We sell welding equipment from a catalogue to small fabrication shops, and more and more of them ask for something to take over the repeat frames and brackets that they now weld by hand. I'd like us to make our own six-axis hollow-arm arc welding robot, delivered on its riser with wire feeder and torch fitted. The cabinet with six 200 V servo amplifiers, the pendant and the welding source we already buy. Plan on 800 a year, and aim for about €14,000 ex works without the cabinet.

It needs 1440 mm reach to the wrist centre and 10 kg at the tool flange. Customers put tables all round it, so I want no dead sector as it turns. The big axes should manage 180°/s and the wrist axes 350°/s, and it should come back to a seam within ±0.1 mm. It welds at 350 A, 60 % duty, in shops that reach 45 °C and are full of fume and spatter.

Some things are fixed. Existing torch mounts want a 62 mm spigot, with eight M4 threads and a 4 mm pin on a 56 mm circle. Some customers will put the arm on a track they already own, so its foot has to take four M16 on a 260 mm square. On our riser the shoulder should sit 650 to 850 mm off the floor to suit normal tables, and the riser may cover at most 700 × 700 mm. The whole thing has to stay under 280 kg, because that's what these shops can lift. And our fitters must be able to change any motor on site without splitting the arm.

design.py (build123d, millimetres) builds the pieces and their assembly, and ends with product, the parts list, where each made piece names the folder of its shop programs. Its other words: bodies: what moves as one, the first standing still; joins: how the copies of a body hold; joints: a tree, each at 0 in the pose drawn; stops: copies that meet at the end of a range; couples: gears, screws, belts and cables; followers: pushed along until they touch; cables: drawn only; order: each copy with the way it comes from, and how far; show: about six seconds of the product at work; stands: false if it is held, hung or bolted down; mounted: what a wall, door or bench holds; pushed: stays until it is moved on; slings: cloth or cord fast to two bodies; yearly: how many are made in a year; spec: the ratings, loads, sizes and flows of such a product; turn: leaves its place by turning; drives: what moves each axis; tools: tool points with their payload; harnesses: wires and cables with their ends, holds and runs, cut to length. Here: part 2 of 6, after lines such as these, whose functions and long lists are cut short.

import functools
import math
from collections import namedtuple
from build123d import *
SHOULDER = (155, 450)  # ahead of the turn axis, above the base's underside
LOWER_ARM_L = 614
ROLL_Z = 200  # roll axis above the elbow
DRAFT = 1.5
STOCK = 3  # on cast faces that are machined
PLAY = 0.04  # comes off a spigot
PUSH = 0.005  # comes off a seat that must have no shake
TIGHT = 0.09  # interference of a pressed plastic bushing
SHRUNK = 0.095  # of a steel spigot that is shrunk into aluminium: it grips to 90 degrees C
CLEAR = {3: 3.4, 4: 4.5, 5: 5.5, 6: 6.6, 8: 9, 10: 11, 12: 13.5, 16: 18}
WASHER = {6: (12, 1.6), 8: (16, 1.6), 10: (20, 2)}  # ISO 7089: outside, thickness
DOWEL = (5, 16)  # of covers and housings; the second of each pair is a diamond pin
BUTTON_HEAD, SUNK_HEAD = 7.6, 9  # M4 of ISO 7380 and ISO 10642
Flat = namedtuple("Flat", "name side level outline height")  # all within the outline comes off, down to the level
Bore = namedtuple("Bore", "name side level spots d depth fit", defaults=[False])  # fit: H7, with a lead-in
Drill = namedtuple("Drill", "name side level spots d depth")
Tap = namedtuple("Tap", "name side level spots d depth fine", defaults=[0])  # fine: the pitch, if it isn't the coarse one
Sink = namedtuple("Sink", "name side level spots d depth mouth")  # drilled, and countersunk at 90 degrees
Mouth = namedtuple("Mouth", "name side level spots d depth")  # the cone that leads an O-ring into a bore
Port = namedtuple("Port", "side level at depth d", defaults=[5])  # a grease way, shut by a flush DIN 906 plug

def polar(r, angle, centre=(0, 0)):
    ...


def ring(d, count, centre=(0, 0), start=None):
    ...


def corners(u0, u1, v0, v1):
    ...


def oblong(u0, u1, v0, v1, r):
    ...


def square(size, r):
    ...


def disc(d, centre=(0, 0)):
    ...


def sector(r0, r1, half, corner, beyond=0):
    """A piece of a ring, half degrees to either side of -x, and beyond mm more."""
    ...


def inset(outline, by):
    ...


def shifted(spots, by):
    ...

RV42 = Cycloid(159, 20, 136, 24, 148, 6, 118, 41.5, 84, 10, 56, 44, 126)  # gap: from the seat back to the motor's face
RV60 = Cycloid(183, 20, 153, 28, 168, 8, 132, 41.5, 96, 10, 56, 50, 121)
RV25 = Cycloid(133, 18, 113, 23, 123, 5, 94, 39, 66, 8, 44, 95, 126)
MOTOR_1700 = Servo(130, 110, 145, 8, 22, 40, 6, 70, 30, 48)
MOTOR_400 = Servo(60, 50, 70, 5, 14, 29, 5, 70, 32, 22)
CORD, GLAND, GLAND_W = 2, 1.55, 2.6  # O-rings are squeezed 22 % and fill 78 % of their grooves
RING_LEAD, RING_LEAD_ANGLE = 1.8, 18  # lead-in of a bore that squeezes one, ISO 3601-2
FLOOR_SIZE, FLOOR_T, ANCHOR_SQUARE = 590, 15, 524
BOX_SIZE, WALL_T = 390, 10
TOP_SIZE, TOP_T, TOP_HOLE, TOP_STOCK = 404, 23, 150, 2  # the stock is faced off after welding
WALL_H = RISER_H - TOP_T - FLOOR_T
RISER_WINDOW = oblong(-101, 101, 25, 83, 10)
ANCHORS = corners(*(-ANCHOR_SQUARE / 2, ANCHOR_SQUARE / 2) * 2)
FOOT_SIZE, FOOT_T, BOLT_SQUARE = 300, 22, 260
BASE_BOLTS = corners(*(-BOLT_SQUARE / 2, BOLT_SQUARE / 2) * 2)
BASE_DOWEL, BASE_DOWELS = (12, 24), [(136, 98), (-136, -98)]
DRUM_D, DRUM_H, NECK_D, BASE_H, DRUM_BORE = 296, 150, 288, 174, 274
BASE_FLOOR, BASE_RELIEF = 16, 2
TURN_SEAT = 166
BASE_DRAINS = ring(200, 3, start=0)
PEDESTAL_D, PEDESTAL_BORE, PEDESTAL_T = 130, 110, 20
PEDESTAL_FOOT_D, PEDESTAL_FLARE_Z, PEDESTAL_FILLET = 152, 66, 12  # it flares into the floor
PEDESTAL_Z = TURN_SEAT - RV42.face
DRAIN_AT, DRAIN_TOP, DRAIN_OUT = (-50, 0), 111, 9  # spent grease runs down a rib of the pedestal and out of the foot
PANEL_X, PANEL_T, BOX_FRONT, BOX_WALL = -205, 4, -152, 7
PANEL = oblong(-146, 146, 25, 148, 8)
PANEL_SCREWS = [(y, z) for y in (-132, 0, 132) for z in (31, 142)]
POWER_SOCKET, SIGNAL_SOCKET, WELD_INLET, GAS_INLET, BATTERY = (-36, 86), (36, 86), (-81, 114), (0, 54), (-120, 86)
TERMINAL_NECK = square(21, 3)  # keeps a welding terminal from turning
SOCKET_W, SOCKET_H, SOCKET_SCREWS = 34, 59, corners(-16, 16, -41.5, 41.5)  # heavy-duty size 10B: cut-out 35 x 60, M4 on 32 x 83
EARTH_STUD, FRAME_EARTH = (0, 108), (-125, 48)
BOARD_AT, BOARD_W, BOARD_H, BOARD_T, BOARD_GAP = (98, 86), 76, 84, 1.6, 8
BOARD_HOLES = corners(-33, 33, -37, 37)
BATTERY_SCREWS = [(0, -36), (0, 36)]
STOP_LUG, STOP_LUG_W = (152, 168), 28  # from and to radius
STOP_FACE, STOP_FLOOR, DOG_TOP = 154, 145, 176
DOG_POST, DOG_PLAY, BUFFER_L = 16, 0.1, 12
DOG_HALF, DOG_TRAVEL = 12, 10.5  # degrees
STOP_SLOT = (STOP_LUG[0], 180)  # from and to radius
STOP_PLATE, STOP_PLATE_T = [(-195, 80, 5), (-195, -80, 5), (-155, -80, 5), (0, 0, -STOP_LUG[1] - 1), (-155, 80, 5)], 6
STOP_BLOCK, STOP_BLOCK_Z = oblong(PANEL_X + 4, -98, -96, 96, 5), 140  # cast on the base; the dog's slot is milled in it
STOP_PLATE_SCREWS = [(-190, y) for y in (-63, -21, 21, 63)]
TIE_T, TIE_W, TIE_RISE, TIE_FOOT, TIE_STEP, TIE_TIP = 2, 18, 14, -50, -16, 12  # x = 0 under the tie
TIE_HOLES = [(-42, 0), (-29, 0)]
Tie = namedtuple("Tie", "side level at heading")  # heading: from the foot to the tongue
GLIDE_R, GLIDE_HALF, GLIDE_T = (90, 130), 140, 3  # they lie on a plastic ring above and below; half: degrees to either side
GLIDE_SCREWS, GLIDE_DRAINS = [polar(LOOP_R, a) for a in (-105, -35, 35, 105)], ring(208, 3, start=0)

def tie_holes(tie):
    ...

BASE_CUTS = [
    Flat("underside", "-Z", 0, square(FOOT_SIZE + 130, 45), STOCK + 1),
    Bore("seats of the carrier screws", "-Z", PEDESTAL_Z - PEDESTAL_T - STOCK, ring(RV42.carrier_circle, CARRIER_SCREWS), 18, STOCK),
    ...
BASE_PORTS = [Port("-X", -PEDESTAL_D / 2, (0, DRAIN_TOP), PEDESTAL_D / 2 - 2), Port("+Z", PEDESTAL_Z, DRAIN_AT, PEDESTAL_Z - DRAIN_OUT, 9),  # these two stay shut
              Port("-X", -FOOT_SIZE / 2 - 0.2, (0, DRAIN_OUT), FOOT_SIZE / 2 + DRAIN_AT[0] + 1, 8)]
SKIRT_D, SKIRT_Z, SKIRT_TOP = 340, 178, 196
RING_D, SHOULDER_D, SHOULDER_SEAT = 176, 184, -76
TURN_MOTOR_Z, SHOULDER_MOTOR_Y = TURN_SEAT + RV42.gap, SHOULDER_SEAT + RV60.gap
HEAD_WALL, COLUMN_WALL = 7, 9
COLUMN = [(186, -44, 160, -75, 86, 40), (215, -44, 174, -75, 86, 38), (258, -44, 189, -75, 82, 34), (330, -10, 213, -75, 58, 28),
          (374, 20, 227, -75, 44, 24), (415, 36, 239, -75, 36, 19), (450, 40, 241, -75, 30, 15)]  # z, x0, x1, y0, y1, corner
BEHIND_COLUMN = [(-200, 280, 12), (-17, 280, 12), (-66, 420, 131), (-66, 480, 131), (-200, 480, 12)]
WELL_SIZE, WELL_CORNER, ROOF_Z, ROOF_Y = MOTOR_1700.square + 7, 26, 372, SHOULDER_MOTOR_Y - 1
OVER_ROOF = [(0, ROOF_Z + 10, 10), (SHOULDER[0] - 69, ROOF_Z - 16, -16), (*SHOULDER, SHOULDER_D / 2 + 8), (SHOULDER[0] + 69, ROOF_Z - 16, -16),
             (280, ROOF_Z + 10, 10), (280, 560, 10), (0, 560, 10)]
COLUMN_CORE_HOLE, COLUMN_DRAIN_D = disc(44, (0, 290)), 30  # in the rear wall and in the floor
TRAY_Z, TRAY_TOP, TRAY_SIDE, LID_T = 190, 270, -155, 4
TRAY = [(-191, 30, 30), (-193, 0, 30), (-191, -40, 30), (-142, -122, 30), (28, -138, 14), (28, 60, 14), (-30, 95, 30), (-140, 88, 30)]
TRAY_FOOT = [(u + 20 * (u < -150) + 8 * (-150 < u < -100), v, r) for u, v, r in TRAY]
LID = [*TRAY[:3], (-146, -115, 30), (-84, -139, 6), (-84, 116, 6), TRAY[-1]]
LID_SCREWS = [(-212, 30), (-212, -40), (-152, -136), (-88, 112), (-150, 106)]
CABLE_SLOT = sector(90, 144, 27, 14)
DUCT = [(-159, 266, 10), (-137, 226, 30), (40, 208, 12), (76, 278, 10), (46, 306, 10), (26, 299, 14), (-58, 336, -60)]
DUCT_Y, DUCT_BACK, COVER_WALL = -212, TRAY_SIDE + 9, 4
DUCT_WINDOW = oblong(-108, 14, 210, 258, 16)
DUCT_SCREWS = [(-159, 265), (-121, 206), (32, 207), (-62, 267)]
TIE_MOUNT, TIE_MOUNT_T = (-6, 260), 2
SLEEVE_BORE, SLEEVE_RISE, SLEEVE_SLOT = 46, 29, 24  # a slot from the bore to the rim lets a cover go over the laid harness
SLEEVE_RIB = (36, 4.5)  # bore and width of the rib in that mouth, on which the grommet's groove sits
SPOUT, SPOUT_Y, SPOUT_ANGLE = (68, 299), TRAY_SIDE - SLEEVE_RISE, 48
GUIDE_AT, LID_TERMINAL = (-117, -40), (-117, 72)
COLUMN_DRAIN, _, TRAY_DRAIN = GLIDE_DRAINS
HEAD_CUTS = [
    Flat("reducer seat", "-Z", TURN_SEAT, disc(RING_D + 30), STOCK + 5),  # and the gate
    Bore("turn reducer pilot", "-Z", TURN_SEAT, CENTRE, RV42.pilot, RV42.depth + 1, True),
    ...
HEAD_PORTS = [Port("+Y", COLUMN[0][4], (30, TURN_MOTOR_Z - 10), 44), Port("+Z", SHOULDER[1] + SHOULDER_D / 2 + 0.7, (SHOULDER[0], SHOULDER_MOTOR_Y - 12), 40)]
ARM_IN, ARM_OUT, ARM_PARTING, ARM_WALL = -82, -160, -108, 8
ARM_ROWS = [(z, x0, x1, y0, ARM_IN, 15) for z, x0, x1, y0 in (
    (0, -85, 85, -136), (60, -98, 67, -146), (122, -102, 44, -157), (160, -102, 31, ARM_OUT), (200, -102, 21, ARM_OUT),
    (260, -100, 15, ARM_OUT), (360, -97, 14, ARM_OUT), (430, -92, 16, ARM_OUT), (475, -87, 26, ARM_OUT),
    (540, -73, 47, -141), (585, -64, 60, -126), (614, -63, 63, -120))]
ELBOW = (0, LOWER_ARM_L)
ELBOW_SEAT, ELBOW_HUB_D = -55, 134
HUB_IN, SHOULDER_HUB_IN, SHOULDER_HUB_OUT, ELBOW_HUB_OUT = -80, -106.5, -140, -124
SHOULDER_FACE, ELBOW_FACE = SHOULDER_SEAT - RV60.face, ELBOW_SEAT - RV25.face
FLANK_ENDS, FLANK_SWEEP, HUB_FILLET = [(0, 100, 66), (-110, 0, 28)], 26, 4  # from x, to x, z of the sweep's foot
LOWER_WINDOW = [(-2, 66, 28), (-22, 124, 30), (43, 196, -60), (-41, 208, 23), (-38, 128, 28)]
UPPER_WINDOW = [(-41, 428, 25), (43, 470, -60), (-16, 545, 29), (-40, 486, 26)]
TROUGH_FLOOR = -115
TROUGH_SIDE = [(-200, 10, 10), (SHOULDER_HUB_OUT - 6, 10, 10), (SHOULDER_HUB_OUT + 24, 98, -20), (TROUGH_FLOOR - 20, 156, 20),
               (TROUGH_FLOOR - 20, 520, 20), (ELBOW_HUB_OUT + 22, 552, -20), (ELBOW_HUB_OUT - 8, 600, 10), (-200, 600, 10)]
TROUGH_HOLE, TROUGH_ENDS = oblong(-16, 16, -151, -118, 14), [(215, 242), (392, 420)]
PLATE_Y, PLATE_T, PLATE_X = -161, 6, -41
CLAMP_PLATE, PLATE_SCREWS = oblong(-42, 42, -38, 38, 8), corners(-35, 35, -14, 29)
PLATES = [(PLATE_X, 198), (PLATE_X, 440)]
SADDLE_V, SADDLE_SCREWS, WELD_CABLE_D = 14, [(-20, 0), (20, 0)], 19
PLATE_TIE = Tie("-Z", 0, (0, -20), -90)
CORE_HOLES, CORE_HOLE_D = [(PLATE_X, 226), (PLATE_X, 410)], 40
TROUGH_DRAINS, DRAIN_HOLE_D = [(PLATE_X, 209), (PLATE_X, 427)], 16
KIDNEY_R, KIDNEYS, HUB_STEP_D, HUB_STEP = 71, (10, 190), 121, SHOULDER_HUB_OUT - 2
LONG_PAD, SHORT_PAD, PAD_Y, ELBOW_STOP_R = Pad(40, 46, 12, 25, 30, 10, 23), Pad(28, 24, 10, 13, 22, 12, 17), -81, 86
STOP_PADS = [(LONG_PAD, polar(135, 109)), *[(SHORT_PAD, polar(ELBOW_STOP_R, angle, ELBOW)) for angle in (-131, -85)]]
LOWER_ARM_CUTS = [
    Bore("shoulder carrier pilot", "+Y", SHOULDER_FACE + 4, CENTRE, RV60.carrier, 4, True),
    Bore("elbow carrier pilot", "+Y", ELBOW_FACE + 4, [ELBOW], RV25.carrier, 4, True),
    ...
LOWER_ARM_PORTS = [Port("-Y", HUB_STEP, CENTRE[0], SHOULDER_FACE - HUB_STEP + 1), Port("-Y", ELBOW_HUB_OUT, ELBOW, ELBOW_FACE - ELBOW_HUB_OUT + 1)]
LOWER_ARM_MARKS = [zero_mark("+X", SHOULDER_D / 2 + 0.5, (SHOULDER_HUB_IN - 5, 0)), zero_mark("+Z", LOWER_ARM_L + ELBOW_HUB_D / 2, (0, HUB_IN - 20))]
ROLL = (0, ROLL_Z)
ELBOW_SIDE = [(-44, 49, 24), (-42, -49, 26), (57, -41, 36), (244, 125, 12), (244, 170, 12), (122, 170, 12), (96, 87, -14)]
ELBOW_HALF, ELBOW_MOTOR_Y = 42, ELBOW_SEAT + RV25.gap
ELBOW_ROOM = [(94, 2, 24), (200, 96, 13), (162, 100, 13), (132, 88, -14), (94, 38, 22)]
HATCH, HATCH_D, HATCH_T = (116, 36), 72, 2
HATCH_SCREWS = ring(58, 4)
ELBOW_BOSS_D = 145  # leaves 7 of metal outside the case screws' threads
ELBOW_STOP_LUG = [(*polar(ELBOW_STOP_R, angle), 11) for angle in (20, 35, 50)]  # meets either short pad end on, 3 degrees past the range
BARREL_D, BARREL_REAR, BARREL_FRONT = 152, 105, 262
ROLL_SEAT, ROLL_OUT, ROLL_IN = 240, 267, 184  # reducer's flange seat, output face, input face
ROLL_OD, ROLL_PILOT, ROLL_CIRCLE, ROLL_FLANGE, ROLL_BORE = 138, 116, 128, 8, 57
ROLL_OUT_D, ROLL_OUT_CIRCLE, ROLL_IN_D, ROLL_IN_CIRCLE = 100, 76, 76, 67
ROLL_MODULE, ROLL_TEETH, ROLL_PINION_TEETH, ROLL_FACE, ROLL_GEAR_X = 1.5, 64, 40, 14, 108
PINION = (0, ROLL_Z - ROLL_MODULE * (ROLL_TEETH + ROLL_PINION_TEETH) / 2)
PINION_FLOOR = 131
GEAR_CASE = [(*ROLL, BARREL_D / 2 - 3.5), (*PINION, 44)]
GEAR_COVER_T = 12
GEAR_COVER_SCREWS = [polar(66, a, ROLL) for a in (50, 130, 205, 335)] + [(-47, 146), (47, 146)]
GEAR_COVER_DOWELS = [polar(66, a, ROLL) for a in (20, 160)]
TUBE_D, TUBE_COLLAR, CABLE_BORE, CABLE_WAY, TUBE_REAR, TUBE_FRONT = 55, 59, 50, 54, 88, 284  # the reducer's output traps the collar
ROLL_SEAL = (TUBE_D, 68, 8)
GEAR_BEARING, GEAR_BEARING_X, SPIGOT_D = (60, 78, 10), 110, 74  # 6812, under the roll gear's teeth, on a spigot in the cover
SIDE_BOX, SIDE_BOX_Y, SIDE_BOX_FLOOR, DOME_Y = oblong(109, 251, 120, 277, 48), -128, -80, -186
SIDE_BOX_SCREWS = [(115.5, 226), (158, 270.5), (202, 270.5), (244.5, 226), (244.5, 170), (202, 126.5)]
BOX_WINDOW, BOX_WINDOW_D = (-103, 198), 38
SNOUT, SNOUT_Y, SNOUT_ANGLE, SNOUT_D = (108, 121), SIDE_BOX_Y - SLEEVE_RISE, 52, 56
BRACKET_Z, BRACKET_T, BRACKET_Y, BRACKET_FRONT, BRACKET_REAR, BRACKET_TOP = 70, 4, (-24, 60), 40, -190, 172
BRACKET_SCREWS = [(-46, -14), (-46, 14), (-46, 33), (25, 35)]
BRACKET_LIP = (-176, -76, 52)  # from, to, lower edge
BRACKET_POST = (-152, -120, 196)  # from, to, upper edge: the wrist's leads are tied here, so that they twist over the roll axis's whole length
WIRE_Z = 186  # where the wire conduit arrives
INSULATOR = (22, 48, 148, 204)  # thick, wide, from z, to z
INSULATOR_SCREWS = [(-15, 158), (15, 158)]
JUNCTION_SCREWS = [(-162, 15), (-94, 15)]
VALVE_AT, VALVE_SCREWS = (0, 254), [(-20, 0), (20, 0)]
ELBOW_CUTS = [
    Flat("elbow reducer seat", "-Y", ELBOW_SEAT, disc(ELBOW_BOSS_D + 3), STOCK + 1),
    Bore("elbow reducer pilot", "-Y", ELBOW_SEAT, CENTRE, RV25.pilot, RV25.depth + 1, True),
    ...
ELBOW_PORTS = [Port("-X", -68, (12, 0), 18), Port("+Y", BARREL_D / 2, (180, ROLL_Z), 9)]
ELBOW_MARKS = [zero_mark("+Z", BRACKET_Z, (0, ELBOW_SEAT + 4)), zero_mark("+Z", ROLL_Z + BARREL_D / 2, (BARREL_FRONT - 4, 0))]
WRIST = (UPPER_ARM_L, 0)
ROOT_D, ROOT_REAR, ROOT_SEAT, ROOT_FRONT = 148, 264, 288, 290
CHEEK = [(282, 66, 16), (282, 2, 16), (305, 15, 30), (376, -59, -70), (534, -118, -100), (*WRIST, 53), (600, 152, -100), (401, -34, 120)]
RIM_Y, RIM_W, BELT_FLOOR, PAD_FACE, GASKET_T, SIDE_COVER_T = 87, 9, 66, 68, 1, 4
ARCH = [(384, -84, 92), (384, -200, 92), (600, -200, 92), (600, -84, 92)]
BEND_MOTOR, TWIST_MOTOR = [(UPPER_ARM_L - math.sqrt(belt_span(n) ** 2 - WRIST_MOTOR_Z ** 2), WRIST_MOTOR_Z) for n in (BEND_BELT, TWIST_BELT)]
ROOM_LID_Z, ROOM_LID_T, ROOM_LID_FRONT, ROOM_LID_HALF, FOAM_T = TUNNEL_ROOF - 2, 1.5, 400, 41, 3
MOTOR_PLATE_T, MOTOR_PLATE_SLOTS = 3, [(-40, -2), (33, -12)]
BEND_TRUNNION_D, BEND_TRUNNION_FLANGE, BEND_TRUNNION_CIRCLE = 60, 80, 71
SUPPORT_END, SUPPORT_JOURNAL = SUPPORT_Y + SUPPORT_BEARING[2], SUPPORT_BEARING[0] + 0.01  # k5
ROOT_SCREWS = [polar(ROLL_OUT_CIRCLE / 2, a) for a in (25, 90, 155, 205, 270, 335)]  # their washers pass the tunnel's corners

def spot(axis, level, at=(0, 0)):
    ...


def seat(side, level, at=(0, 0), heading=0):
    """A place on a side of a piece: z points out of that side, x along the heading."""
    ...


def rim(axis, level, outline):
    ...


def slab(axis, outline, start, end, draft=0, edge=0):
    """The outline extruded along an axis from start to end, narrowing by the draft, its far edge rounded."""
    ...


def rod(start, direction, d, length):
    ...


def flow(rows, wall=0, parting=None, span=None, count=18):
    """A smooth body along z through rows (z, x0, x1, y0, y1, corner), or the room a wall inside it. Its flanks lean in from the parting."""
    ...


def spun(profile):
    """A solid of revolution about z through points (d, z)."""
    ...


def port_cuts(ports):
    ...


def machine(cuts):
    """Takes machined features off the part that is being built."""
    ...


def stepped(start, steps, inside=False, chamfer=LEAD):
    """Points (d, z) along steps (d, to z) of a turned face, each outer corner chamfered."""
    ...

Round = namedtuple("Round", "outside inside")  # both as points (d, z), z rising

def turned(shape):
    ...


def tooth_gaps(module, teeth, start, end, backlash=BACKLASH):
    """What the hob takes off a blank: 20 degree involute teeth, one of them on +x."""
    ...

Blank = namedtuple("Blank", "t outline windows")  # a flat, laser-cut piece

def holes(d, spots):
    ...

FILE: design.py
def flat_piece(blank, cuts=()):
    with BuildPart() as piece:
        add(slab("Z", blank.outline, 0, blank.t))
        add([slab("Z", window, 0, blank.t) for window in blank.windows], mode=Mode.SUBTRACT)
        machine(cuts)
    return piece.part


def round_piece(shape, cuts=()):
    with BuildPart() as piece:
        add(turned(shape))
        machine(cuts)
    return piece.part


def cast_piece(skin, rooms, cuts):
    with BuildPart() as piece:
        add(skin)
        for room in rooms:
            add(room, mode=Mode.SUBTRACT, clean=False)
        machine(cuts)
    return piece.part


# ================================================================ riser
FLOOR_PLATE = Blank(FLOOR_T, square(FLOOR_SIZE, 6), holes(CLEAR[16], ANCHORS))
TOP_PLATE = Blank(TOP_T, square(TOP_SIZE, 6), [disc(TOP_HOLE)])
TOP_PLATE_CUTS = [Tap("base bolts", "+Z", TOP_T, BASE_BOLTS, 16, TOP_T + 4), Bore("dowels", "+Z", TOP_T, BASE_DOWELS, BASE_DOWEL[0], BASE_DOWEL[1] / 2 + 1, True)]
WALL_CORNERS = corners(-BOX_SIZE / 2, BOX_SIZE / 2 - WALL_T, 0, WALL_H)  # each wall butts against the next


def make_floor_plate():
    return flat_piece(FLOOR_PLATE)


def make_riser_wall():
    with BuildPart() as wall:
        with BuildSketch():
            Polygon(*WALL_CORNERS, align=None)
        extrude(amount=WALL_T)
        add(slab("Z", RISER_WINDOW, 0, WALL_T), mode=Mode.SUBTRACT)
    return wall.part


def make_top_plate():
    return flat_piece(TOP_PLATE, TOP_PLATE_CUTS)


# ================================================================ base
@functools.cache
def base_skin():
    with BuildPart() as skin:
        add(slab("Z", square(FOOT_SIZE + 1, 14), -STOCK, FOOT_T, DRAFT, 2))
        for pad in (oblong(120, 154, -40, 40, 4), oblong(-40, 40, -154, -120, 4)):  # locating faces
            add(slab("Z", pad, -STOCK, FOOT_T + 3, DRAFT))
        add(slab("Z", disc(DRUM_D), FOOT_T - 4, DRUM_H, 1))
        add(slab("Z", disc(NECK_D), DRUM_H - 4, BASE_H + STOCK, 1))
        add(slab("Z", oblong(BOX_FRONT - 10, -60, -108, 108, 6), FOOT_T - 4, 146, 1, 4))  # throat of the connector box
        add(slab("X", PANEL, PANEL_X, BOX_FRONT, edge=5))
        add(slab("Z", STOP_BLOCK, STOP_BLOCK_Z, STOP_FACE + STOCK, DRAFT))
    return skin.part


@functools.cache
def base_rooms():
    top = PEDESTAL_Z + 4 + STOCK
    with BuildPart() as pedestal:
        with BuildSketch(Plane.XZ) as section:
            Polygon((0, 0), (GLIDE_R[0], 0), (GLIDE_R[0], BASE_FLOOR), (PEDESTAL_FOOT_D / 2, BASE_FLOOR),
                    (PEDESTAL_D / 2, PEDESTAL_FLARE_Z), (PEDESTAL_D / 2, top), (0, top), align=None)
            fillet(section.vertices().sort_by_distance((PEDESTAL_FOOT_D / 2, BASE_FLOOR))[0], PEDESTAL_FILLET)
        revolve(axis=Axis.Z)
    with BuildPart() as well:  # the harness rolls in here
        add(slab("Z", disc(DRUM_BORE), BASE_H + 10, BASE_FLOOR, edge=6))
        add(slab("X", oblong(-98, 98, 37, 136, 10), BOX_FRONT - 10, -70))
        add(slab("X", oblong(-139, 139, 37, 136, 6), PANEL_X - 10, BOX_FRONT - BOX_WALL, edge=3))
        add(pedestal.part, mode=Mode.SUBTRACT)
        add(slab("X", disc(22, (0, DRAIN_OUT)), -FOOT_SIZE / 2, DRAIN_AT[0]), mode=Mode.SUBTRACT)
        add(slab("Z", disc(RV42.carrier - 2 * STOCK), PEDESTAL_Z + STOCK, BASE_H))
        add([slab("Z", disc(20, at), BASE_RELIEF, BASE_FLOOR + 5) for at in BASE_DRAINS])
    with BuildPart() as under:
        add(slab("Z", disc(DRUM_BORE - 10), -STOCK - 1, BASE_RELIEF, 20))
        add([slab("Z", disc(42, at), 0, BASE_RELIEF + 4, 20) for at in BASE_DRAINS])
        add(slab("Z", disc(PEDESTAL_BORE + 4), 0, PEDESTAL_Z - PEDESTAL_T - STOCK, DRAFT, 3))
        add(slab("Z", [(*DRAIN_AT, 8), (-PEDESTAL_D / 2, 0, 10)], BASE_RELIEF, PEDESTAL_Z), mode=Mode.SUBTRACT)
    return well.part, under.part


def make_base():
    return cast_piece(base_skin(), base_rooms(), BASE_CUTS + port_cuts(BASE_PORTS))


DOG_FOOT, DOG_FOOT_TOP = sector(STOP_SLOT[0] + DOG_PLAY, STOP_SLOT[1] - DOG_PLAY, DOG_HALF, 2), STOP_FACE - 0.3
STOP_DOG_CUTS = [Flat("beside the post", "+Z", DOG_FOOT_TOP, outline, DOG_TOP - DOG_FOOT_TOP) for outline in (
    oblong(-192, -138, DOG_POST / 2, 44, 11), oblong(-192, -138, -44, -DOG_POST / 2, 11), oblong(-191, -STOP_LUG[1], -20, 20, 11))]
STOP_PLATE_BLANK = Blank(STOP_PLATE_T, STOP_PLATE, holes(CLEAR[6], STOP_PLATE_SCREWS))


def make_stop_dog():
    with BuildPart() as dog:
        add(slab("Z", DOG_FOOT, STOP_FLOOR, DOG_TOP))
        machine(STOP_DOG_CUTS)
    return dog.part


def make_stop_plate():
    return flat_piece(STOP_PLATE_BLANK)


CONNECTOR_PANEL = Blank(PANEL_T, PANEL, [
    *holes(CLEAR[5], PANEL_SCREWS), shifted(inset(TERMINAL_NECK, -0.15), WELD_INLET), disc(14, GAS_INLET),
    *[shifted(oblong(-SOCKET_W / 2 - 0.5, SOCKET_W / 2 + 0.5, -SOCKET_H / 2 - 0.5, SOCKET_H / 2 + 0.5, 2), at) for at in (POWER_SOCKET, SIGNAL_SOCKET)]])
CONNECTOR_PANEL_CUTS = [
    Tap("sockets", "+Z", PANEL_T, shifted(SOCKET_SCREWS, POWER_SOCKET) + shifted(SOCKET_SCREWS, SIGNAL_SOCKET), 4, PANEL_T + 2),
    Tap("earth stud", "+Z", PANEL_T, [EARTH_STUD], 6, PANEL_T + 2),  # masked from paint
    Tap("board and battery", "+Z", PANEL_T, shifted(BOARD_HOLES, BOARD_AT) + shifted(BATTERY_SCREWS, BATTERY), 3, PANEL_T + 1)]


GLIDE_RING = Blank(GLIDE_T, [(-u, -v, r) for u, v, r in sector(*GLIDE_R, GLIDE_HALF, 4)], holes(14, GLIDE_DRAINS))
GLIDE_RING_CUTS = [Sink("screws", "+Z", GLIDE_T, GLIDE_SCREWS, CLEAR[4], GLIDE_T + 1, SUNK_HEAD + 0.6)]


def make_glide_ring():
    return flat_piece(GLIDE_RING, GLIDE_RING_CUTS)


def make_connector_panel():
    return flat_piece(CONNECTOR_PANEL, CONNECTOR_PANEL_CUTS)


def make_encoder_board():
    with BuildPart() as board:
        with BuildSketch():
            Rectangle(BOARD_W, BOARD_H)
            with Locations(*BOARD_HOLES):
                Circle(3.2 / 2, mode=Mode.SUBTRACT)
        extrude(amount=BOARD_T)
    return board.part


def folded(path, t, y0, y1):
    """A strip from y0 to y1 whose middle follows a path of (x, z), bent to an inside radius of one thickness."""
    points = [Vector(x, z) for x, z in path]
    runs = [(q - p).normalized() for p, q in zip(points, points[1:])]
    sides = [Vector(-d.Y, d.X) * (t / 2) for d in (runs[0], *(p + q for p, q in zip(runs, runs[1:])), runs[-1])]
    with BuildPart() as strip:
        with BuildSketch(Plane.XZ.offset(-y1)) as section:
            Polygon(*[p + s for p, s in zip(points, sides)], *[p - s for p, s in zip(points, sides)][::-1], align=None)
            for corner, before, after in zip(points[1:], runs, runs[1:]):
                for s, radius in ((1, t), (-1, 2 * t)):
                    fillet(section.vertices().sort_by_distance(corner + (after - before) * (s * t / 2))[0], radius)
        extrude(amount=y1 - y0, dir=(0, -1, 0))
    return strip.part


TIE_PATH = [(TIE_FOOT, TIE_T / 2), (TIE_STEP, TIE_T / 2), (TIE_STEP, TIE_RISE - TIE_T / 2), (TIE_TIP, TIE_RISE - TIE_T / 2)]


def make_tie_bracket():
    with BuildPart() as bracket:
        add(folded(TIE_PATH, TIE_T, -TIE_W / 2, TIE_W / 2))
        add([slab("Z", hole, 0, TIE_T) for hole in holes(CLEAR[5], TIE_HOLES)], mode=Mode.SUBTRACT)
    return bracket.part


# ================================================================ turning head
def both_ways(outline, reach):
    """The outline extruded to either side of y = 0, with draft from there."""
    return slab("Y", outline, 0, -reach, DRAFT) + slab("Y", outline, 0, reach, DRAFT)


def over_roof(wall=0):
    """The shoulder motor's room, widened by a wall."""
    reach = 100
    return slab("Y", inset(OVER_ROOF, -wall - reach * math.tan(math.radians(DRAFT))), ROOF_Y + reach, ROOF_Y - wall, DRAFT, 8 + wall)


@functools.cache
def head_skin():
    with BuildPart() as column:
        add(flow(COLUMN, parting=0))
        add([slab("Y", BEHIND_COLUMN, -100, 100, DRAFT), over_roof()], mode=Mode.SUBTRACT)
    with BuildPart() as duct_face:  # its rear edge runs back into the tray's wall
        add(slab("Y", inset(DUCT, -1.6), -95, TRAY_SIDE - STOCK, DRAFT))
        add([slab("Y", outline, -90, DUCT_BACK) for outline in (oblong(-130, 120, 150, 340, 5), oblong(-200, 0, TRAY_TOP, 340, 5))], mode=Mode.SUBTRACT)
        add(slab("Y", oblong(-134, 40, TRAY_Z + 1, 206, 4), DUCT_BACK + 2, TRAY_SIDE - STOCK, DRAFT))
    with BuildPart() as skin:
        add(slab("Z", disc(SKIRT_D), SKIRT_Z, SKIRT_TOP + 1, DRAFT))
        add(both_ways(oblong(-200, 200, 150, SKIRT_TOP, 10), 180), mode=Mode.INTERSECT)
        add(slab("Y", oblong(-200, 200, 150, 250, 5), TRAY_SIDE - STOCK + 1, -200), mode=Mode.SUBTRACT)
        add(slab("Z", disc(RING_D), SKIRT_Z + 2, TURN_SEAT - STOCK, DRAFT))
        add(slab("Z", oblong(*STOP_LUG, -STOP_LUG_W / 2, STOP_LUG_W / 2, 4), SKIRT_Z + 2, SKIRT_Z - 16, DRAFT, 2))  # stop lug
        add(Solid.make_loft([rim("Z", TRAY_Z, TRAY_FOOT), rim("Z", TRAY_TOP, TRAY)], ruled=True))
        add(duct_face.part)
        add(column.part)
        add([slab("Y", disc(SHOULDER_D + 2, SHOULDER), ROOF_Y, face, 1.1) for face in (SHOULDER_MOTOR_Y + STOCK, SHOULDER_SEAT - STOCK)])
        add(slab("Y", shifted([(79, -18, 5), (96, 0, 4.5), (79, 18, 5)], SHOULDER), ROOF_Y, -70, 1.1))  # lug of the zero mark
        add(slab("Y", [(59, 224, 3), (97, 211, 5), (130, 224, 3)], -66, -122, 1.1))  # lifting lug
        add(slab("Y", [(127, 331, 5), (170, 284, 5)], -66, SHOULDER_SEAT - 2, 10, 1.5))  # rib
    return skin.part


@functools.cache
def head_rooms():
    floor, well = TRAY_Z + HEAD_WALL, WELL_SIZE / 2
    with BuildPart() as tray:
        add(Solid.make_loft([rim("Z", floor, inset(TRAY_FOOT, HEAD_WALL - 1)), rim("Z", TRAY_TOP + 4, inset(TRAY, HEAD_WALL - 1))], ruled=True))
        add([slab("Z", [(*at, 8), (*polar(12, to_wall, at), 11)], floor - 1, TRAY_TOP, DRAFT) for at, to_wall in zip(LID_SCREWS, (175, 190, 240, 90, 115))], mode=Mode.SUBTRACT)
        add([slab("Y", [(x, floor - 9, 9), (x, z, 7.5)], TRAY_SIDE, TRAY_SIDE + 17, edge=3) for x, z in DUCT_SCREWS[1:3]], mode=Mode.SUBTRACT)
        add(slab("Z", oblong(-30, 80, -78, 80, 6), floor - 1, TRAY_TOP + 5), mode=Mode.SUBTRACT)  # cheeks beside the turn motor
        add(slab("Z", square(WELL_SIZE, WELL_CORNER), floor + 1, TRAY_TOP + 2))  # it lifts straight out of its well, past the ring
        add(slab("Z", oblong(-well, well, -well, 130, WELL_CORNER), TRAY_TOP + 2, 520))  # its plugs lie over the left cheek
        add(slab("Z", disc(RING_D), floor - 5, TURN_MOTOR_Z - 2, DRAFT), mode=Mode.SUBTRACT)
        add(slab("Z", square(MOTOR_1700.square, 30), floor, TURN_MOTOR_Z + STOCK), mode=Mode.SUBTRACT)
        add(slab("Y", DUCT_WINDOW, TRAY_SIDE - 10, TRAY_SIDE + 16))
    with BuildPart() as column:
        add(flow(COLUMN, COLUMN_WALL, 0, span=(floor, ROOF_Z - 2), count=10))
        add(slab("Z", oblong(well + COLUMN_WALL, 300, -70, 82, 20), SKIRT_Z, ROOF_Z), mode=Mode.INTERSECT)
        add([over_roof(COLUMN_WALL), slab("Y", disc(SHOULDER_D + 8, SHOULDER), 0, -100)], mode=Mode.SUBTRACT)
        add([slab("X", COLUMN_CORE_HOLE, well - 1, 90), slab("Z", disc(COLUMN_DRAIN_D, COLUMN_DRAIN), SKIRT_Z - 1, floor + 2)])
    bores = []
    for rv, side, level, at in ((RV42, "-Z", TURN_SEAT, (0, 0)), (RV60, "-Y", SHOULDER_SEAT, SHOULDER)):
        wide, narrow, step = rv.pilot - 2 * STOCK, MOTOR_1700.pilot - 2 * STOCK, STOCK - rv.depth - 1
        bores.append(spun([(0, 8), (wide, 8), (wide, step), (narrow, step), (narrow, -rv.gap - 8), (0, -rv.gap - 8)]).moved(seat(side, level, at)))
    return tray.part, column.part, *bores, *[slab("Z", outline, SKIRT_Z - 4, floor + 2, DRAFT) for outline in (CABLE_SLOT, disc(21, TRAY_DRAIN))]


def make_turning_head():
    return cast_piece(head_skin(), head_rooms(), HEAD_CUTS + port_cuts(HEAD_PORTS))


TRAY_LID = Blank(LID_T, LID, [*holes(CLEAR[5], LID_SCREWS), shifted(inset(TERMINAL_NECK, -0.15), LID_TERMINAL)])
GUIDE_SCREWS = [(-28, 0), (28, 0)]
TRAY_LID_CUTS = [Tap("cable guide", "+Z", LID_T, shifted(GUIDE_SCREWS, GUIDE_AT), 4, LID_T + 2)]


def make_tray_lid():
    return flat_piece(TRAY_LID, TRAY_LID_CUTS)


DUCT_GRIP = 51
DUCT_COVER_CUTS = [
    Flat("rim", "+Y", TRAY_SIDE, oblong(-215, 130, 150, 360, 35), STOCK + 1),
    Drill("screws", "+Y", TRAY_SIDE, DUCT_SCREWS, CLEAR[6], TRAY_SIDE - DUCT_Y + 1),
    Bore("screw heads", "-Y", DUCT_Y, DUCT_SCREWS, 11, TRAY_SIDE - DUCT_Y - DUCT_GRIP),
    Tap("tie mount", "-Y", DUCT_Y, [TIE_MOUNT], 4, COVER_WALL + 2)]


def sleeve_way(at, y, angle, depth):
    """A cover's bore for the harness, from its ribbed mouth inward, and the slot from it to the rim."""
    rib, wide = SLEEVE_RIB
    with BuildPart() as room:
        add(turned(Round(stepped(-10, [(SLEEVE_BORE + 4, 0), (rib, wide), (SLEEVE_BORE, depth)], chamfer=0), [])).moved(seat("+X", 0)))
        add(slab("X", oblong(0, SLEEVE_RISE + 2 * STOCK, -SLEEVE_SLOT / 2, SLEEVE_SLOT / 2, 1), -10, depth))
    return Pos(spot("Y", y, at)) * Rot(0, -angle, 0) * room.part


@functools.cache
def duct_cover_skin():
    return slab("Y", DUCT, TRAY_SIDE + STOCK, DUCT_Y, 1, 4)


@functools.cache
def duct_cover_rooms():
    with BuildPart() as room:
        add(slab("Y", inset(DUCT, COVER_WALL), TRAY_SIDE + STOCK + 1, DUCT_Y + COVER_WALL, DRAFT, 3))
        for at, to_wall in zip(DUCT_SCREWS, (150, 265, -20, 90)):  # screw bosses
            add(slab("Y", [(*at, 9.5), (*polar(14, to_wall, at), 14)], DUCT_Y, TRAY_SIDE + STOCK + 2, DRAFT), mode=Mode.SUBTRACT)
    return room.part, sleeve_way(SPOUT, SPOUT_Y, SPOUT_ANGLE + 180, 23)


def make_duct_cover():
    return cast_piece(duct_cover_skin(), duct_cover_rooms(), DUCT_COVER_CUTS)


# ================================================================ lower arm
@functools.cache
def lower_arm_skin():
    with BuildPart() as skin:
        add(flow(ARM_ROWS, parting=ARM_PARTING, count=26))
        for at, d, outer in (((0, 0), SHOULDER_D + 1, SHOULDER_HUB_OUT), (ELBOW, ELBOW_HUB_D, ELBOW_HUB_OUT)):
            hub = spun([(0, -HUB_IN), (d - 1.2, -HUB_IN), (d, -ARM_PARTING), (d - 2.4, -outer), (0, -outer)])
            add(hub.fillet(7, hub.faces().sort_by(Axis.Z)[-1].edges()).moved(seat("-Y", 0, at, 90 if at[1] else -90)))
        add([slab("Y", shifted(inset(CLAMP_PLATE, -1), at), ARM_OUT + 5, PLATE_Y - 2, 5) for at in PLATES])
        add([slab("Y", disc(pad.d + 6, at), ARM_PARTING, PAD_Y + 2, DRAFT) for pad, at in STOP_PADS])
        add(slab("Y", disc(RV60.od + 8), HUB_IN + 1, SHOULDER_HUB_IN, 2, HUB_FILLET), mode=Mode.SUBTRACT)  # clears the case's flange and screws
        add([slab("X", oblong(SHOULDER_HUB_IN, 0, -2 * FLANK_SWEEP, z + FLANK_SWEEP, FLANK_SWEEP), x0, x1) for x0, x1, z in FLANK_ENDS], mode=Mode.SUBTRACT)
        add(slab("Y", disc(RV60.pilot + 7), SHOULDER_HUB_IN + 1, SHOULDER_FACE + 4, 2, 2), mode=Mode.SUBTRACT)  # skirts over the reducers
        add(slab("Y", disc(RV25.pilot + 7, ELBOW), HUB_IN + 1, ELBOW_FACE + 4, 2, 2), mode=Mode.SUBTRACT)
        add(slab("Y", disc(HUB_STEP_D), SHOULDER_HUB_OUT + 1, HUB_STEP, 15))
        add([slab("Y", disc(14, (39, 518)), ARM_PARTING, ARM_PARTING + s * 8, 5, 2) for s in (-1, 1)])  # locating boss
        for middle in KIDNEYS:  # kidney-shaped recesses in the shoulder hub
            kidney = [(*polar(KIDNEY_R, middle + a), 8) for a in (-24, 0, 24)] + [(0, 0, 9 - KIDNEY_R)]
            add(slab("Y", kidney, SHOULDER_HUB_OUT - 10, SHOULDER_HUB_OUT + 7, 5), mode=Mode.SUBTRACT)
    return skin.part


def trough(window, wall=0):
    return slab("Y", inset(window, -wall), ARM_OUT - 12, TROUGH_FLOOR + wall + 2) & slab("X", inset(TROUGH_SIDE, -wall), -120, 120)


@functools.cache
def lower_arm_rooms():
    with BuildPart() as kept:
        add([trough(window, ARM_WALL) for window in (LOWER_WINDOW, UPPER_WINDOW)])
        for pad, (x, z) in STOP_PADS:  # each pad's boss runs into the nearer hub
            add(slab("Y", [(x, z + run, pad.spigot / 2 + 7) for run in (0, math.copysign(30, z - LOWER_ARM_L / 2))], ARM_IN, ARM_OUT))
        add(slab("Y", oblong(-100, -60, 426, 560, 4), ARM_OUT, TROUGH_FLOOR + 3))  # here trough and flank are one wall
        add([slab("Y", shifted([(0.5 * u, v, 6), (2 * u, v, 6)], at), ARM_OUT, TROUGH_FLOOR + 4) for at in PLATES for u, v in PLATE_SCREWS])  # webs to the flanks
    with BuildPart() as box:
        add(flow(ARM_ROWS, ARM_WALL, ARM_PARTING, span=(104, 544), count=20))
        add(kept.part, mode=Mode.SUBTRACT, clean=False)
    return (box.part, [slab("Y", disc(CORE_HOLE_D, at), ARM_IN - 15, ARM_IN + 8) for at in CORE_HOLES],
            [trough(window) + slab("Z", shifted(TROUGH_HOLE, (PLATE_X, 0)), *ends) + slab("Y", disc(DRAIN_HOLE_D, drain), TROUGH_FLOOR - 1, TROUGH_FLOOR + ARM_WALL + 1)
             for window, ends, drain in zip((LOWER_WINDOW, UPPER_WINDOW), TROUGH_ENDS, TROUGH_DRAINS)])


def make_lower_arm():
    return cast_piece(lower_arm_skin(), lower_arm_rooms(), LOWER_ARM_CUTS + port_cuts(LOWER_ARM_PORTS) + LOWER_ARM_MARKS)


CLAMP_PLATE_BLANK = Blank(PLATE_T, CLAMP_PLATE, holes(CLEAR[5], PLATE_SCREWS))
CLAMP_PLATE_CUTS = [Tap("saddle and tie bracket", "+Z", PLATE_T, shifted(SADDLE_SCREWS, (0, SADDLE_V)) + tie_holes(PLATE_TIE), 5, PLATE_T + 2)]


def make_clamp_plate():
    return flat_piece(CLAMP_PLATE_BLANK, CLAMP_PLATE_CUTS)


# ================================================================ elbow
@functools.cache
def elbow_skin():
    with BuildPart() as skin:
        add([slab("Y", ELBOW_SIDE, 0, s * ELBOW_HALF, DRAFT, 9 if s < 0 else 4) for s in (-1, 1)])
        add(slab("Y", disc(ELBOW_BOSS_D), 0, ELBOW_SEAT - STOCK, 1.1))
        add(slab("Y", [*ELBOW_STOP_LUG, (0, 0, -ELBOW_BOSS_D / 2 - 2)], 0, HUB_IN + 5, 1, 2))
        add(slab("Y", [*inset(ELBOW_STOP_LUG, 1.5), (0, 0, 40)], 0, ELBOW_SEAT + 1, 1, 2))  # the lug's foot joins it to the boss
        add(slab("X", disc(BARREL_D, ROLL), BARREL_REAR - STOCK, BARREL_FRONT + STOCK))
        add(slab("X", [(0, 176, 62), GEAR_CASE[1]], BARREL_REAR - STOCK, 138, edge=6))
        add(slab("Y", inset(SIDE_BOX, -2), 0, SIDE_BOX_Y - STOCK, 1))
        add(slab("Y", oblong(112, 140, 262, 287, 5), 0, -16, DRAFT, 2))  # accessory pad
        add(slab("Y", oblong(112, 140, 262, 287, 5), 0, 16, DRAFT, 2))
        add([slab("Y", disc(d, at), -ELBOW_HALF + 3, -ELBOW_HALF - 5, 10, 1.5) for d, at in ((26, (130, 24)), (18, (104, 4)), (14, (64, -58)))])  # clamping bosses
    return skin.part

@functools.cache
def elbow_rooms():
    with BuildPart() as gears:
        profile = [(108, BARREL_REAR - 12), (108, 120), (136, 134), (136, 208), (ROLL_PILOT - 2 * STOCK, 220), (ROLL_PILOT - 2 * STOCK, ROLL_SEAT + STOCK),
                   (ROLL_OD - 4, ROLL_SEAT + STOCK), (ROLL_OD - 4, BARREL_FRONT + 12)]
        add(spun([(0, profile[0][1]), *profile, (0, profile[-1][1])]).moved(seat("+X", 0, ROLL, 90)))
        add(slab("X", disc(68, PINION), BARREL_REAR - 12, PINION_FLOOR, edge=3))
    with BuildPart() as box:
        add(slab("Y", inset(SIDE_BOX, 12), SIDE_BOX_Y - 12, SIDE_BOX_FLOOR, edge=3))
        add(slab("Y", inset(SIDE_BOX, 16), SIDE_BOX_FLOOR - 5, -12))
        add(slab("X", disc(BARREL_D - 1, ROLL), BARREL_REAR, BARREL_FRONT), mode=Mode.SUBTRACT)
        add(slab("X", oblong(-66, 0, 100, 200, 4), BARREL_REAR, 138), mode=Mode.SUBTRACT)
        add(slab("X", disc(BOX_WINDOW_D, BOX_WINDOW), BARREL_REAR - 8, 130))
    with BuildPart() as neck:
        add(slab("Y", ELBOW_ROOM, ELBOW_HALF - 9, 7 - ELBOW_HALF, edge=5))
        add(slab("Y", disc(44, HATCH), 0, ELBOW_HALF + 8))
    with BuildPart() as hub:
        add(slab("Y", disc(104), 50, -66))
        add(slab("Y", [(-42, -49, 17), (54, -44, 24), (0, 0, 45)], 16, -33, edge=5))
    return gears.part, box.part, neck.part, hub.part


def make_elbow_housing():
    return cast_piece(elbow_skin(), elbow_rooms(), ELBOW_CUTS + port_cuts(ELBOW_PORTS) + ELBOW_MARKS)


DOME_FLANGE, SPOT_FACE = 8, (9.5, 1.5)  # spot faces under the screws' heads, across and deep
ELBOW_COVER_CUTS = [Flat("rim", "+Y", SIDE_BOX_Y, inset(SIDE_BOX, -45), STOCK + 1),
                    Drill("screws", "+Y", SIDE_BOX_Y, SIDE_BOX_SCREWS, CLEAR[5], DOME_FLANGE + 1),
                    Bore("screw seats", "-Y", SIDE_BOX_Y - DOME_FLANGE, SIDE_BOX_SCREWS, *SPOT_FACE)]


@functools.cache
def elbow_cover_skin():
    with BuildPart() as skin:
        add(slab("Y", SIDE_BOX, SIDE_BOX_Y + STOCK, SIDE_BOX_Y - DOME_FLANGE, DRAFT, 1.5))
        add(slab("Y", inset(SIDE_BOX, 11), SIDE_BOX_Y - 4, DOME_Y - 2, 6, 16))
        add(rod(spot("Y", SNOUT_Y, SNOUT), spot("Y", 0, polar(1, SNOUT_ANGLE)), SNOUT_D, 70))
    return skin.part


@functools.cache
def elbow_cover_rooms():
    return slab("Y", inset(SIDE_BOX, 14.5), SIDE_BOX_Y + STOCK + 1, DOME_Y + 2, 6, 12), sleeve_way(SNOUT, SNOUT_Y, SNOUT_ANGLE, 74)


def make_elbow_cover():
    return cast_piece(elbow_cover_skin(), elbow_cover_rooms(), ELBOW_COVER_CUTS)


HATCH_COVER = Blank(HATCH_T, disc(HATCH_D), holes(CLEAR[4], HATCH_SCREWS))


def make_hatch_cover():
    return flat_piece(HATCH_COVER)


GEAR_COVER_X = BARREL_REAR - GEAR_COVER_T
# The roll motor stands on an adapter whose pilot is wider than the pinion: the three come out together, and the cover stays on.
ADAPTER_D, ADAPTER_T, ADAPTER_PILOT, ADAPTER_GROOVE = 88, 10, 64, (13, 16)
ADAPTER_SCREWS = [polar(38.5, a) for a in (22, 158, 270)]
ADAPTER_SEAL, ADAPTER_CORD, ADAPTER_GLAND = 59, 2.5, 2
ROLL_MOTOR_X, PINION_SEAT = GEAR_COVER_X - ADAPTER_T, 5
PINION_END = ROLL_GEAR_X + ROLL_FACE + 0.5 - ROLL_MOTOR_X  # like its seat, from the motor's face
ELBOW_TIE = Tie("-X", GEAR_COVER_X, (-2, 165), 180)
SPIGOT_GLAND_D, SPIGOT_FLANGE_D = SPIGOT_D + 2 * GLAND + 0.1, 82
GEAR_COVER_CUTS = [
    Bore("spigot seat", "-X", GEAR_COVER_X, [ROLL], SPIGOT_D, GEAR_COVER_T + 0.5, True),
    Bore("spigot's seal", "+X", BARREL_REAR, [ROLL], SPIGOT_GLAND_D, RING_LEAD + GLAND_W),
    Mouth("seal's lead-in", "+X", BARREL_REAR, [ROLL], SPIGOT_GLAND_D, RING_LEAD),
    Bore("adapter's pilot", "-X", GEAR_COVER_X, [PINION], ADAPTER_PILOT, GEAR_COVER_T + 0.5, True),
    Drill("cover screws", "-X", GEAR_COVER_X, GEAR_COVER_SCREWS, CLEAR[5], GEAR_COVER_T + 1),
    Bore("dowels", "-X", GEAR_COVER_X, GEAR_COVER_DOWELS, DOWEL[0], GEAR_COVER_T + 1, True),
    Tap("adapter screws", "-X", GEAR_COVER_X, shifted(ADAPTER_SCREWS, PINION), 5, 9.2),
    Tap("tie bracket", "-X", GEAR_COVER_X, tie_holes(ELBOW_TIE), 5, 7.5),
    Tap("gas valve", "-X", GEAR_COVER_X, shifted(VALVE_SCREWS, VALVE_AT), 4, 8.5)]
GEAR_COVER_PORTS = [Port("-X", GEAR_COVER_X, (46, ROLL_Z), GEAR_COVER_T)]


def make_gear_cover():
    with BuildPart() as cover:
        add(slab("X", GEAR_CASE, GEAR_COVER_X, BARREL_REAR))
        machine(GEAR_COVER_CUTS + port_cuts(GEAR_COVER_PORTS))
    return cover.part


ROLL_GEAR_L, ROLL_WEB = ROLL_IN - ROLL_GEAR_X, 6
GEAR_BEARING_SEAT = GEAR_BEARING[1] - 0.015  # M7: this ring turns
ROLL_GEAR = Round(stepped(0, [(ROLL_MODULE * (ROLL_TEETH + 2), ROLL_FACE), (80, ROLL_GEAR_L + 3)]),
                  stepped(0, [(GEAR_BEARING_SEAT, GEAR_BEARING_X + GEAR_BEARING[2] - ROLL_GEAR_X), (75, ROLL_GEAR_L - ROLL_WEB), (ROLL_BORE + 1, ROLL_GEAR_L),
                              (ROLL_IN_D, ROLL_GEAR_L + 3)], True, 0.3))
SPIGOT_END = GEAR_BEARING_X + GEAR_BEARING[2] + 1
SPIGOT_SEAL_X = BARREL_REAR - RING_LEAD - GLAND_W / 2  # a step under the spigot's flange keeps it past the lead-in
GEAR_SPIGOT = Round(stepped(GEAR_COVER_X, [(SPIGOT_D + SHRUNK, BARREL_REAR - RING_LEAD), (SPIGOT_GLAND_D - 0.2, BARREL_REAR), (SPIGOT_FLANGE_D, BARREL_REAR + 2),
                                           (64, GEAR_BEARING_X), (GEAR_BEARING[0] - PUSH, SPIGOT_END)]),
                    stepped(GEAR_COVER_X, [(ROLL_SEAL[1], GEAR_COVER_X + ROLL_SEAL[2] + 0.5), (TUBE_D + 1, SPIGOT_END)], True))
ROLL_GEAR_CUTS = [Drill("screws", "+Z", ROLL_GEAR_L, ring(ROLL_IN_CIRCLE, 6), CLEAR[4], ROLL_WEB + 1)]
PINION_WASHER = (6.4, 17, 3)  # DIN 6340: stiff enough to bridge the pinion's bore
PINION_TEETH_Z = (PINION_END - ROLL_FACE - 1, PINION_END)
ROLL_PINION = Round(stepped(PINION_SEAT, [(28, PINION_TEETH_Z[0]), (ROLL_MODULE * (ROLL_PINION_TEETH + 2), PINION_END)]), stepped(PINION_SEAT, [(MOTOR_400.shaft, PINION_END)], True))
ADAPTER_L = ADAPTER_GROOVE[1] + 3
MOTOR_ADAPTER = Round(stepped(0, [(ADAPTER_D, ADAPTER_T), (ADAPTER_PILOT - PLAY, ADAPTER_L)]), stepped(0, [(MOTOR_400.pilot, ADAPTER_L)], True, 0.3))
MOTOR_ADAPTER_CUTS = [Flat("flat under the tie bracket", "-Z", ADAPTER_T + 0.5, oblong(-40, 40, ADAPTER_PILOT / 2 + 1, 56, 11), ADAPTER_T + 0.5),
                      Drill("adapter screws", "-Z", 0, ADAPTER_SCREWS, CLEAR[5], ADAPTER_T + 1), Tap("motor screws", "-Z", 0, ring(MOTOR_400.circle, 4), 5, ADAPTER_T + 1.6)]
KEYWAY_TO = MOTOR_400.shaft / 2 + 2.3  # DIN 6885, 5 x 5
SEAL_LEAD, SEAL_TRACK = (51.3, 5), 20  # DIN 3760 lead-in; the track is hardened and ground
GUIDE_TUBE = Round([(SEAL_LEAD[0], 0), (TUBE_D, SEAL_LEAD[1]),
                    *stepped(SEAL_TRACK, [(TUBE_D + 0.3, ROLL_OUT - TUBE_REAR + 0.3), (TUBE_COLLAR + SHRUNK, TUBE_FRONT - TUBE_REAR)], chamfer=0.15)],
                   stepped(0, [(CABLE_BORE, TUBE_FRONT - TUBE_REAR)], True, 0.3))


def make_roll_gear():
    with BuildPart() as gear:
        add(turned(ROLL_GEAR))
        add(tooth_gaps(ROLL_MODULE, ROLL_TEETH, 0, ROLL_FACE), mode=Mode.SUBTRACT)
        machine(ROLL_GEAR_CUTS)
    return gear.part


def make_roll_pinion():
    with BuildPart() as pinion:
        add(turned(ROLL_PINION))
        add(tooth_gaps(ROLL_MODULE, ROLL_PINION_TEETH, *PINION_TEETH_Z), mode=Mode.SUBTRACT)
        Box(KEYWAY_TO, MOTOR_400.key, PINION_END, align=(Align.MIN, Align.CENTER, Align.MIN), mode=Mode.SUBTRACT)
    return pinion.part


def make_motor_adapter():
    with BuildPart() as adapter:
        add(turned(MOTOR_ADAPTER))
        add(sleeve(ADAPTER_PILOT - 2 * ADAPTER_GLAND, ADAPTER_PILOT, *ADAPTER_GROOVE), mode=Mode.SUBTRACT)
        machine(MOTOR_ADAPTER_CUTS)
    return adapter.part


def make_gear_spigot():
    return round_piece(GEAR_SPIGOT)


def make_guide_tube():
    return round_piece(GUIDE_TUBE)


# The bushing in the tube's front end stands clear of the feeder cable all round
BUSHING_X, EYE_R, EYE_ANGLES, EYES, EYE_SLOT = 278, 20.5, (4, -26, -56), (8, 8, 6.8), 5
# Its tongue lies between two root screws, which keep it from turning, and behind the room lid's edge, which keeps it in.
TONGUE_D, TONGUE_T = 74, 2.5
BUSHING_END = ROOT_SEAT + TONGUE_T
BESIDE_TONGUE = [oblong(17, 41, -42, 42, 11), oblong(-2, 22, -42, 42, 11), oblong(-42, 12, ROOM_LID_Z, 48, 11), oblong(-42, 12, -48, -ROOM_LID_Z, 11)]
TUBE_BUSHING = Round(stepped(BUSHING_X, [(CABLE_BORE - 0.3, TUBE_FRONT), (CABLE_WAY + TIGHT, ROOT_SEAT), (TONGUE_D, BUSHING_END)], chamfer=0.3), [])
TUBE_BUSHING_CUTS = [*[Flat("beside the tongue", "+Z", ROOT_SEAT - 0.5, outline, TONGUE_T + 0.5) for outline in BESIDE_TONGUE],
                     *[Flat("notch", "+Z", ROOT_SEAT - 0.5, disc(WASHER[6][0] + 1, at), TONGUE_T + 0.5) for at in ROOT_SCREWS[2:4]],
                     Bore("way of the feeder cable", "+Z", BUSHING_END, [polar(-3, EYE_ANGLES[1])], 36, BUSHING_END - BUSHING_X + 0.5),
                     *[cut for angle, d in zip(EYE_ANGLES, EYES) for cut in (
                         Flat("eye", "+Z", BUSHING_X - 0.5, disc(d, polar(EYE_R, angle)), ROOT_SEAT - BUSHING_X + 0.5),
                         Flat("slot", "+Z", BUSHING_X - 0.5, [(*polar(r, angle), EYE_SLOT / 2) for r in (EYE_R, CABLE_WAY / 2)], ROOT_SEAT - BUSHING_X + 0.5))]]


def make_tube_bushing():
    return round_piece(TUBE_BUSHING, TUBE_BUSHING_CUTS)


REAR_BRACKET_PATH = [(BRACKET_FRONT, BRACKET_Z + BRACKET_T / 2), (BRACKET_REAR + BRACKET_T / 2, BRACKET_Z + BRACKET_T / 2), (BRACKET_REAR + BRACKET_T / 2, BRACKET_TOP)]
LIP_Y, POST_Y = BRACKET_Y[0] - 2 * BRACKET_T, BRACKET_Y[1] + 2 * BRACKET_T
LIP_PATH, POST_PATH = [[(root, BRACKET_Z + BRACKET_T / 2), (y, BRACKET_Z + BRACKET_T / 2), (y, z)]
                       for root, y, z in ((BRACKET_Y[0] + 1, LIP_Y, BRACKET_LIP[2]), (BRACKET_Y[1] - 1, POST_Y, BRACKET_POST[2]))]
POST_TIE = Tie("-Y", POST_Y - BRACKET_T / 2, (-100, WIRE_Z), 0)
REAR_BRACKET_CUTS = [Tap("tie bracket", "+Y", POST_Y + BRACKET_T / 2, tie_holes(POST_TIE), 5, BRACKET_T + 2)]


def make_rear_bracket():
    with BuildPart() as bracket:
        add(folded(REAR_BRACKET_PATH, BRACKET_T, *BRACKET_Y))
        for path, (rear, front, _) in ((LIP_PATH, BRACKET_LIP), (POST_PATH, BRACKET_POST)):
            add(folded(path, BRACKET_T, -front, -rear), rotation=(0, 0, 90))
        add([slab("Z", hole, BRACKET_Z, BRACKET_Z + BRACKET_T) for hole in holes(CLEAR[6], BRACKET_SCREWS + JUNCTION_SCREWS)], mode=Mode.SUBTRACT)
        add([slab("X", hole, BRACKET_REAR, BRACKET_REAR + BRACKET_T) for hole in holes(CLEAR[6], INSULATOR_SCREWS)], mode=Mode.SUBTRACT)
        machine(REAR_BRACKET_CUTS)
    return bracket.part


INSULATOR_X = BRACKET_REAR + BRACKET_T
INSULATOR_OUTLINE = oblong(-INSULATOR[1] / 2, INSULATOR[1] / 2, *INSULATOR[2:], 5)
INSULATOR_CUTS = [Bore("inlet seat", "-X", INSULATOR_X, [(0, WIRE_Z)], 20, INSULATOR[0] + 1, True),
                  Tap("bracket screws", "-X", INSULATOR_X, INSULATOR_SCREWS, 6, 14),
                  Tap("set screw", "+Z", INSULATOR[3], [(INSULATOR_X + INSULATOR[0] / 2, 0)], 5, 10)]


def make_insulator_block():
    with BuildPart() as block:
        add(slab("X", INSULATOR_OUTLINE, INSULATOR_X, INSULATOR_X + INSULATOR[0]))
        machine(INSULATOR_CUTS)
    return block.part


# ================================================================ upper arm
@functools.cache
def upper_arm_skin():
    lean = (RIM_Y + STOCK) * math.tan(math.radians(DRAFT))
    with BuildPart() as root:  # ring, with a gusset to each cheek
        add(spun([(0, ROOT_REAR - STOCK), (ROOT_D, ROOT_REAR - STOCK), (ROOT_D, ROOT_FRONT), (ROOT_D - 22, 380), (0, 380)]).moved(seat("+X", 0, heading=90)))
        add(slab("Y", ARCH, -100, 100), mode=Mode.SUBTRACT)
    with BuildPart() as skin:
        add([slab("Y", inset(CHEEK, -lean), 0, s * (RIM_Y + STOCK), DRAFT) for s in (-1, 1)])
        add(root.part)
        for s, motor, boss in ((-1, BEND_MOTOR, PAD_FACE), (1, TWIST_MOTOR, SUPPORT_END)):  # belt rooms
            add(slab("Y", inset(CHEEK, RIM_W - 0.5), s * (RIM_Y + STOCK + 1), s * BELT_FLOOR, DRAFT), mode=Mode.SUBTRACT)
            add(slab("Y", disc(BEND_TRUNNION_FLANGE + 2, WRIST), s * (BELT_FLOOR - 1), s * (boss + 2), 3))
            add([slab("Y", disc(13, at), s * (BELT_FLOOR - 1), s * (PAD_FACE + 2), 3) for at in shifted(MOTOR_PLATE_SLOTS, motor)])
        add(slab("Y", inset(CHEEK, 2), BELT_FLOOR - 1, PAD_FACE) & slab("Y", oblong(490, 740, -100, 130, 5), 0, RIM_Y))  # keeps the left cheek's wall
    return skin.part
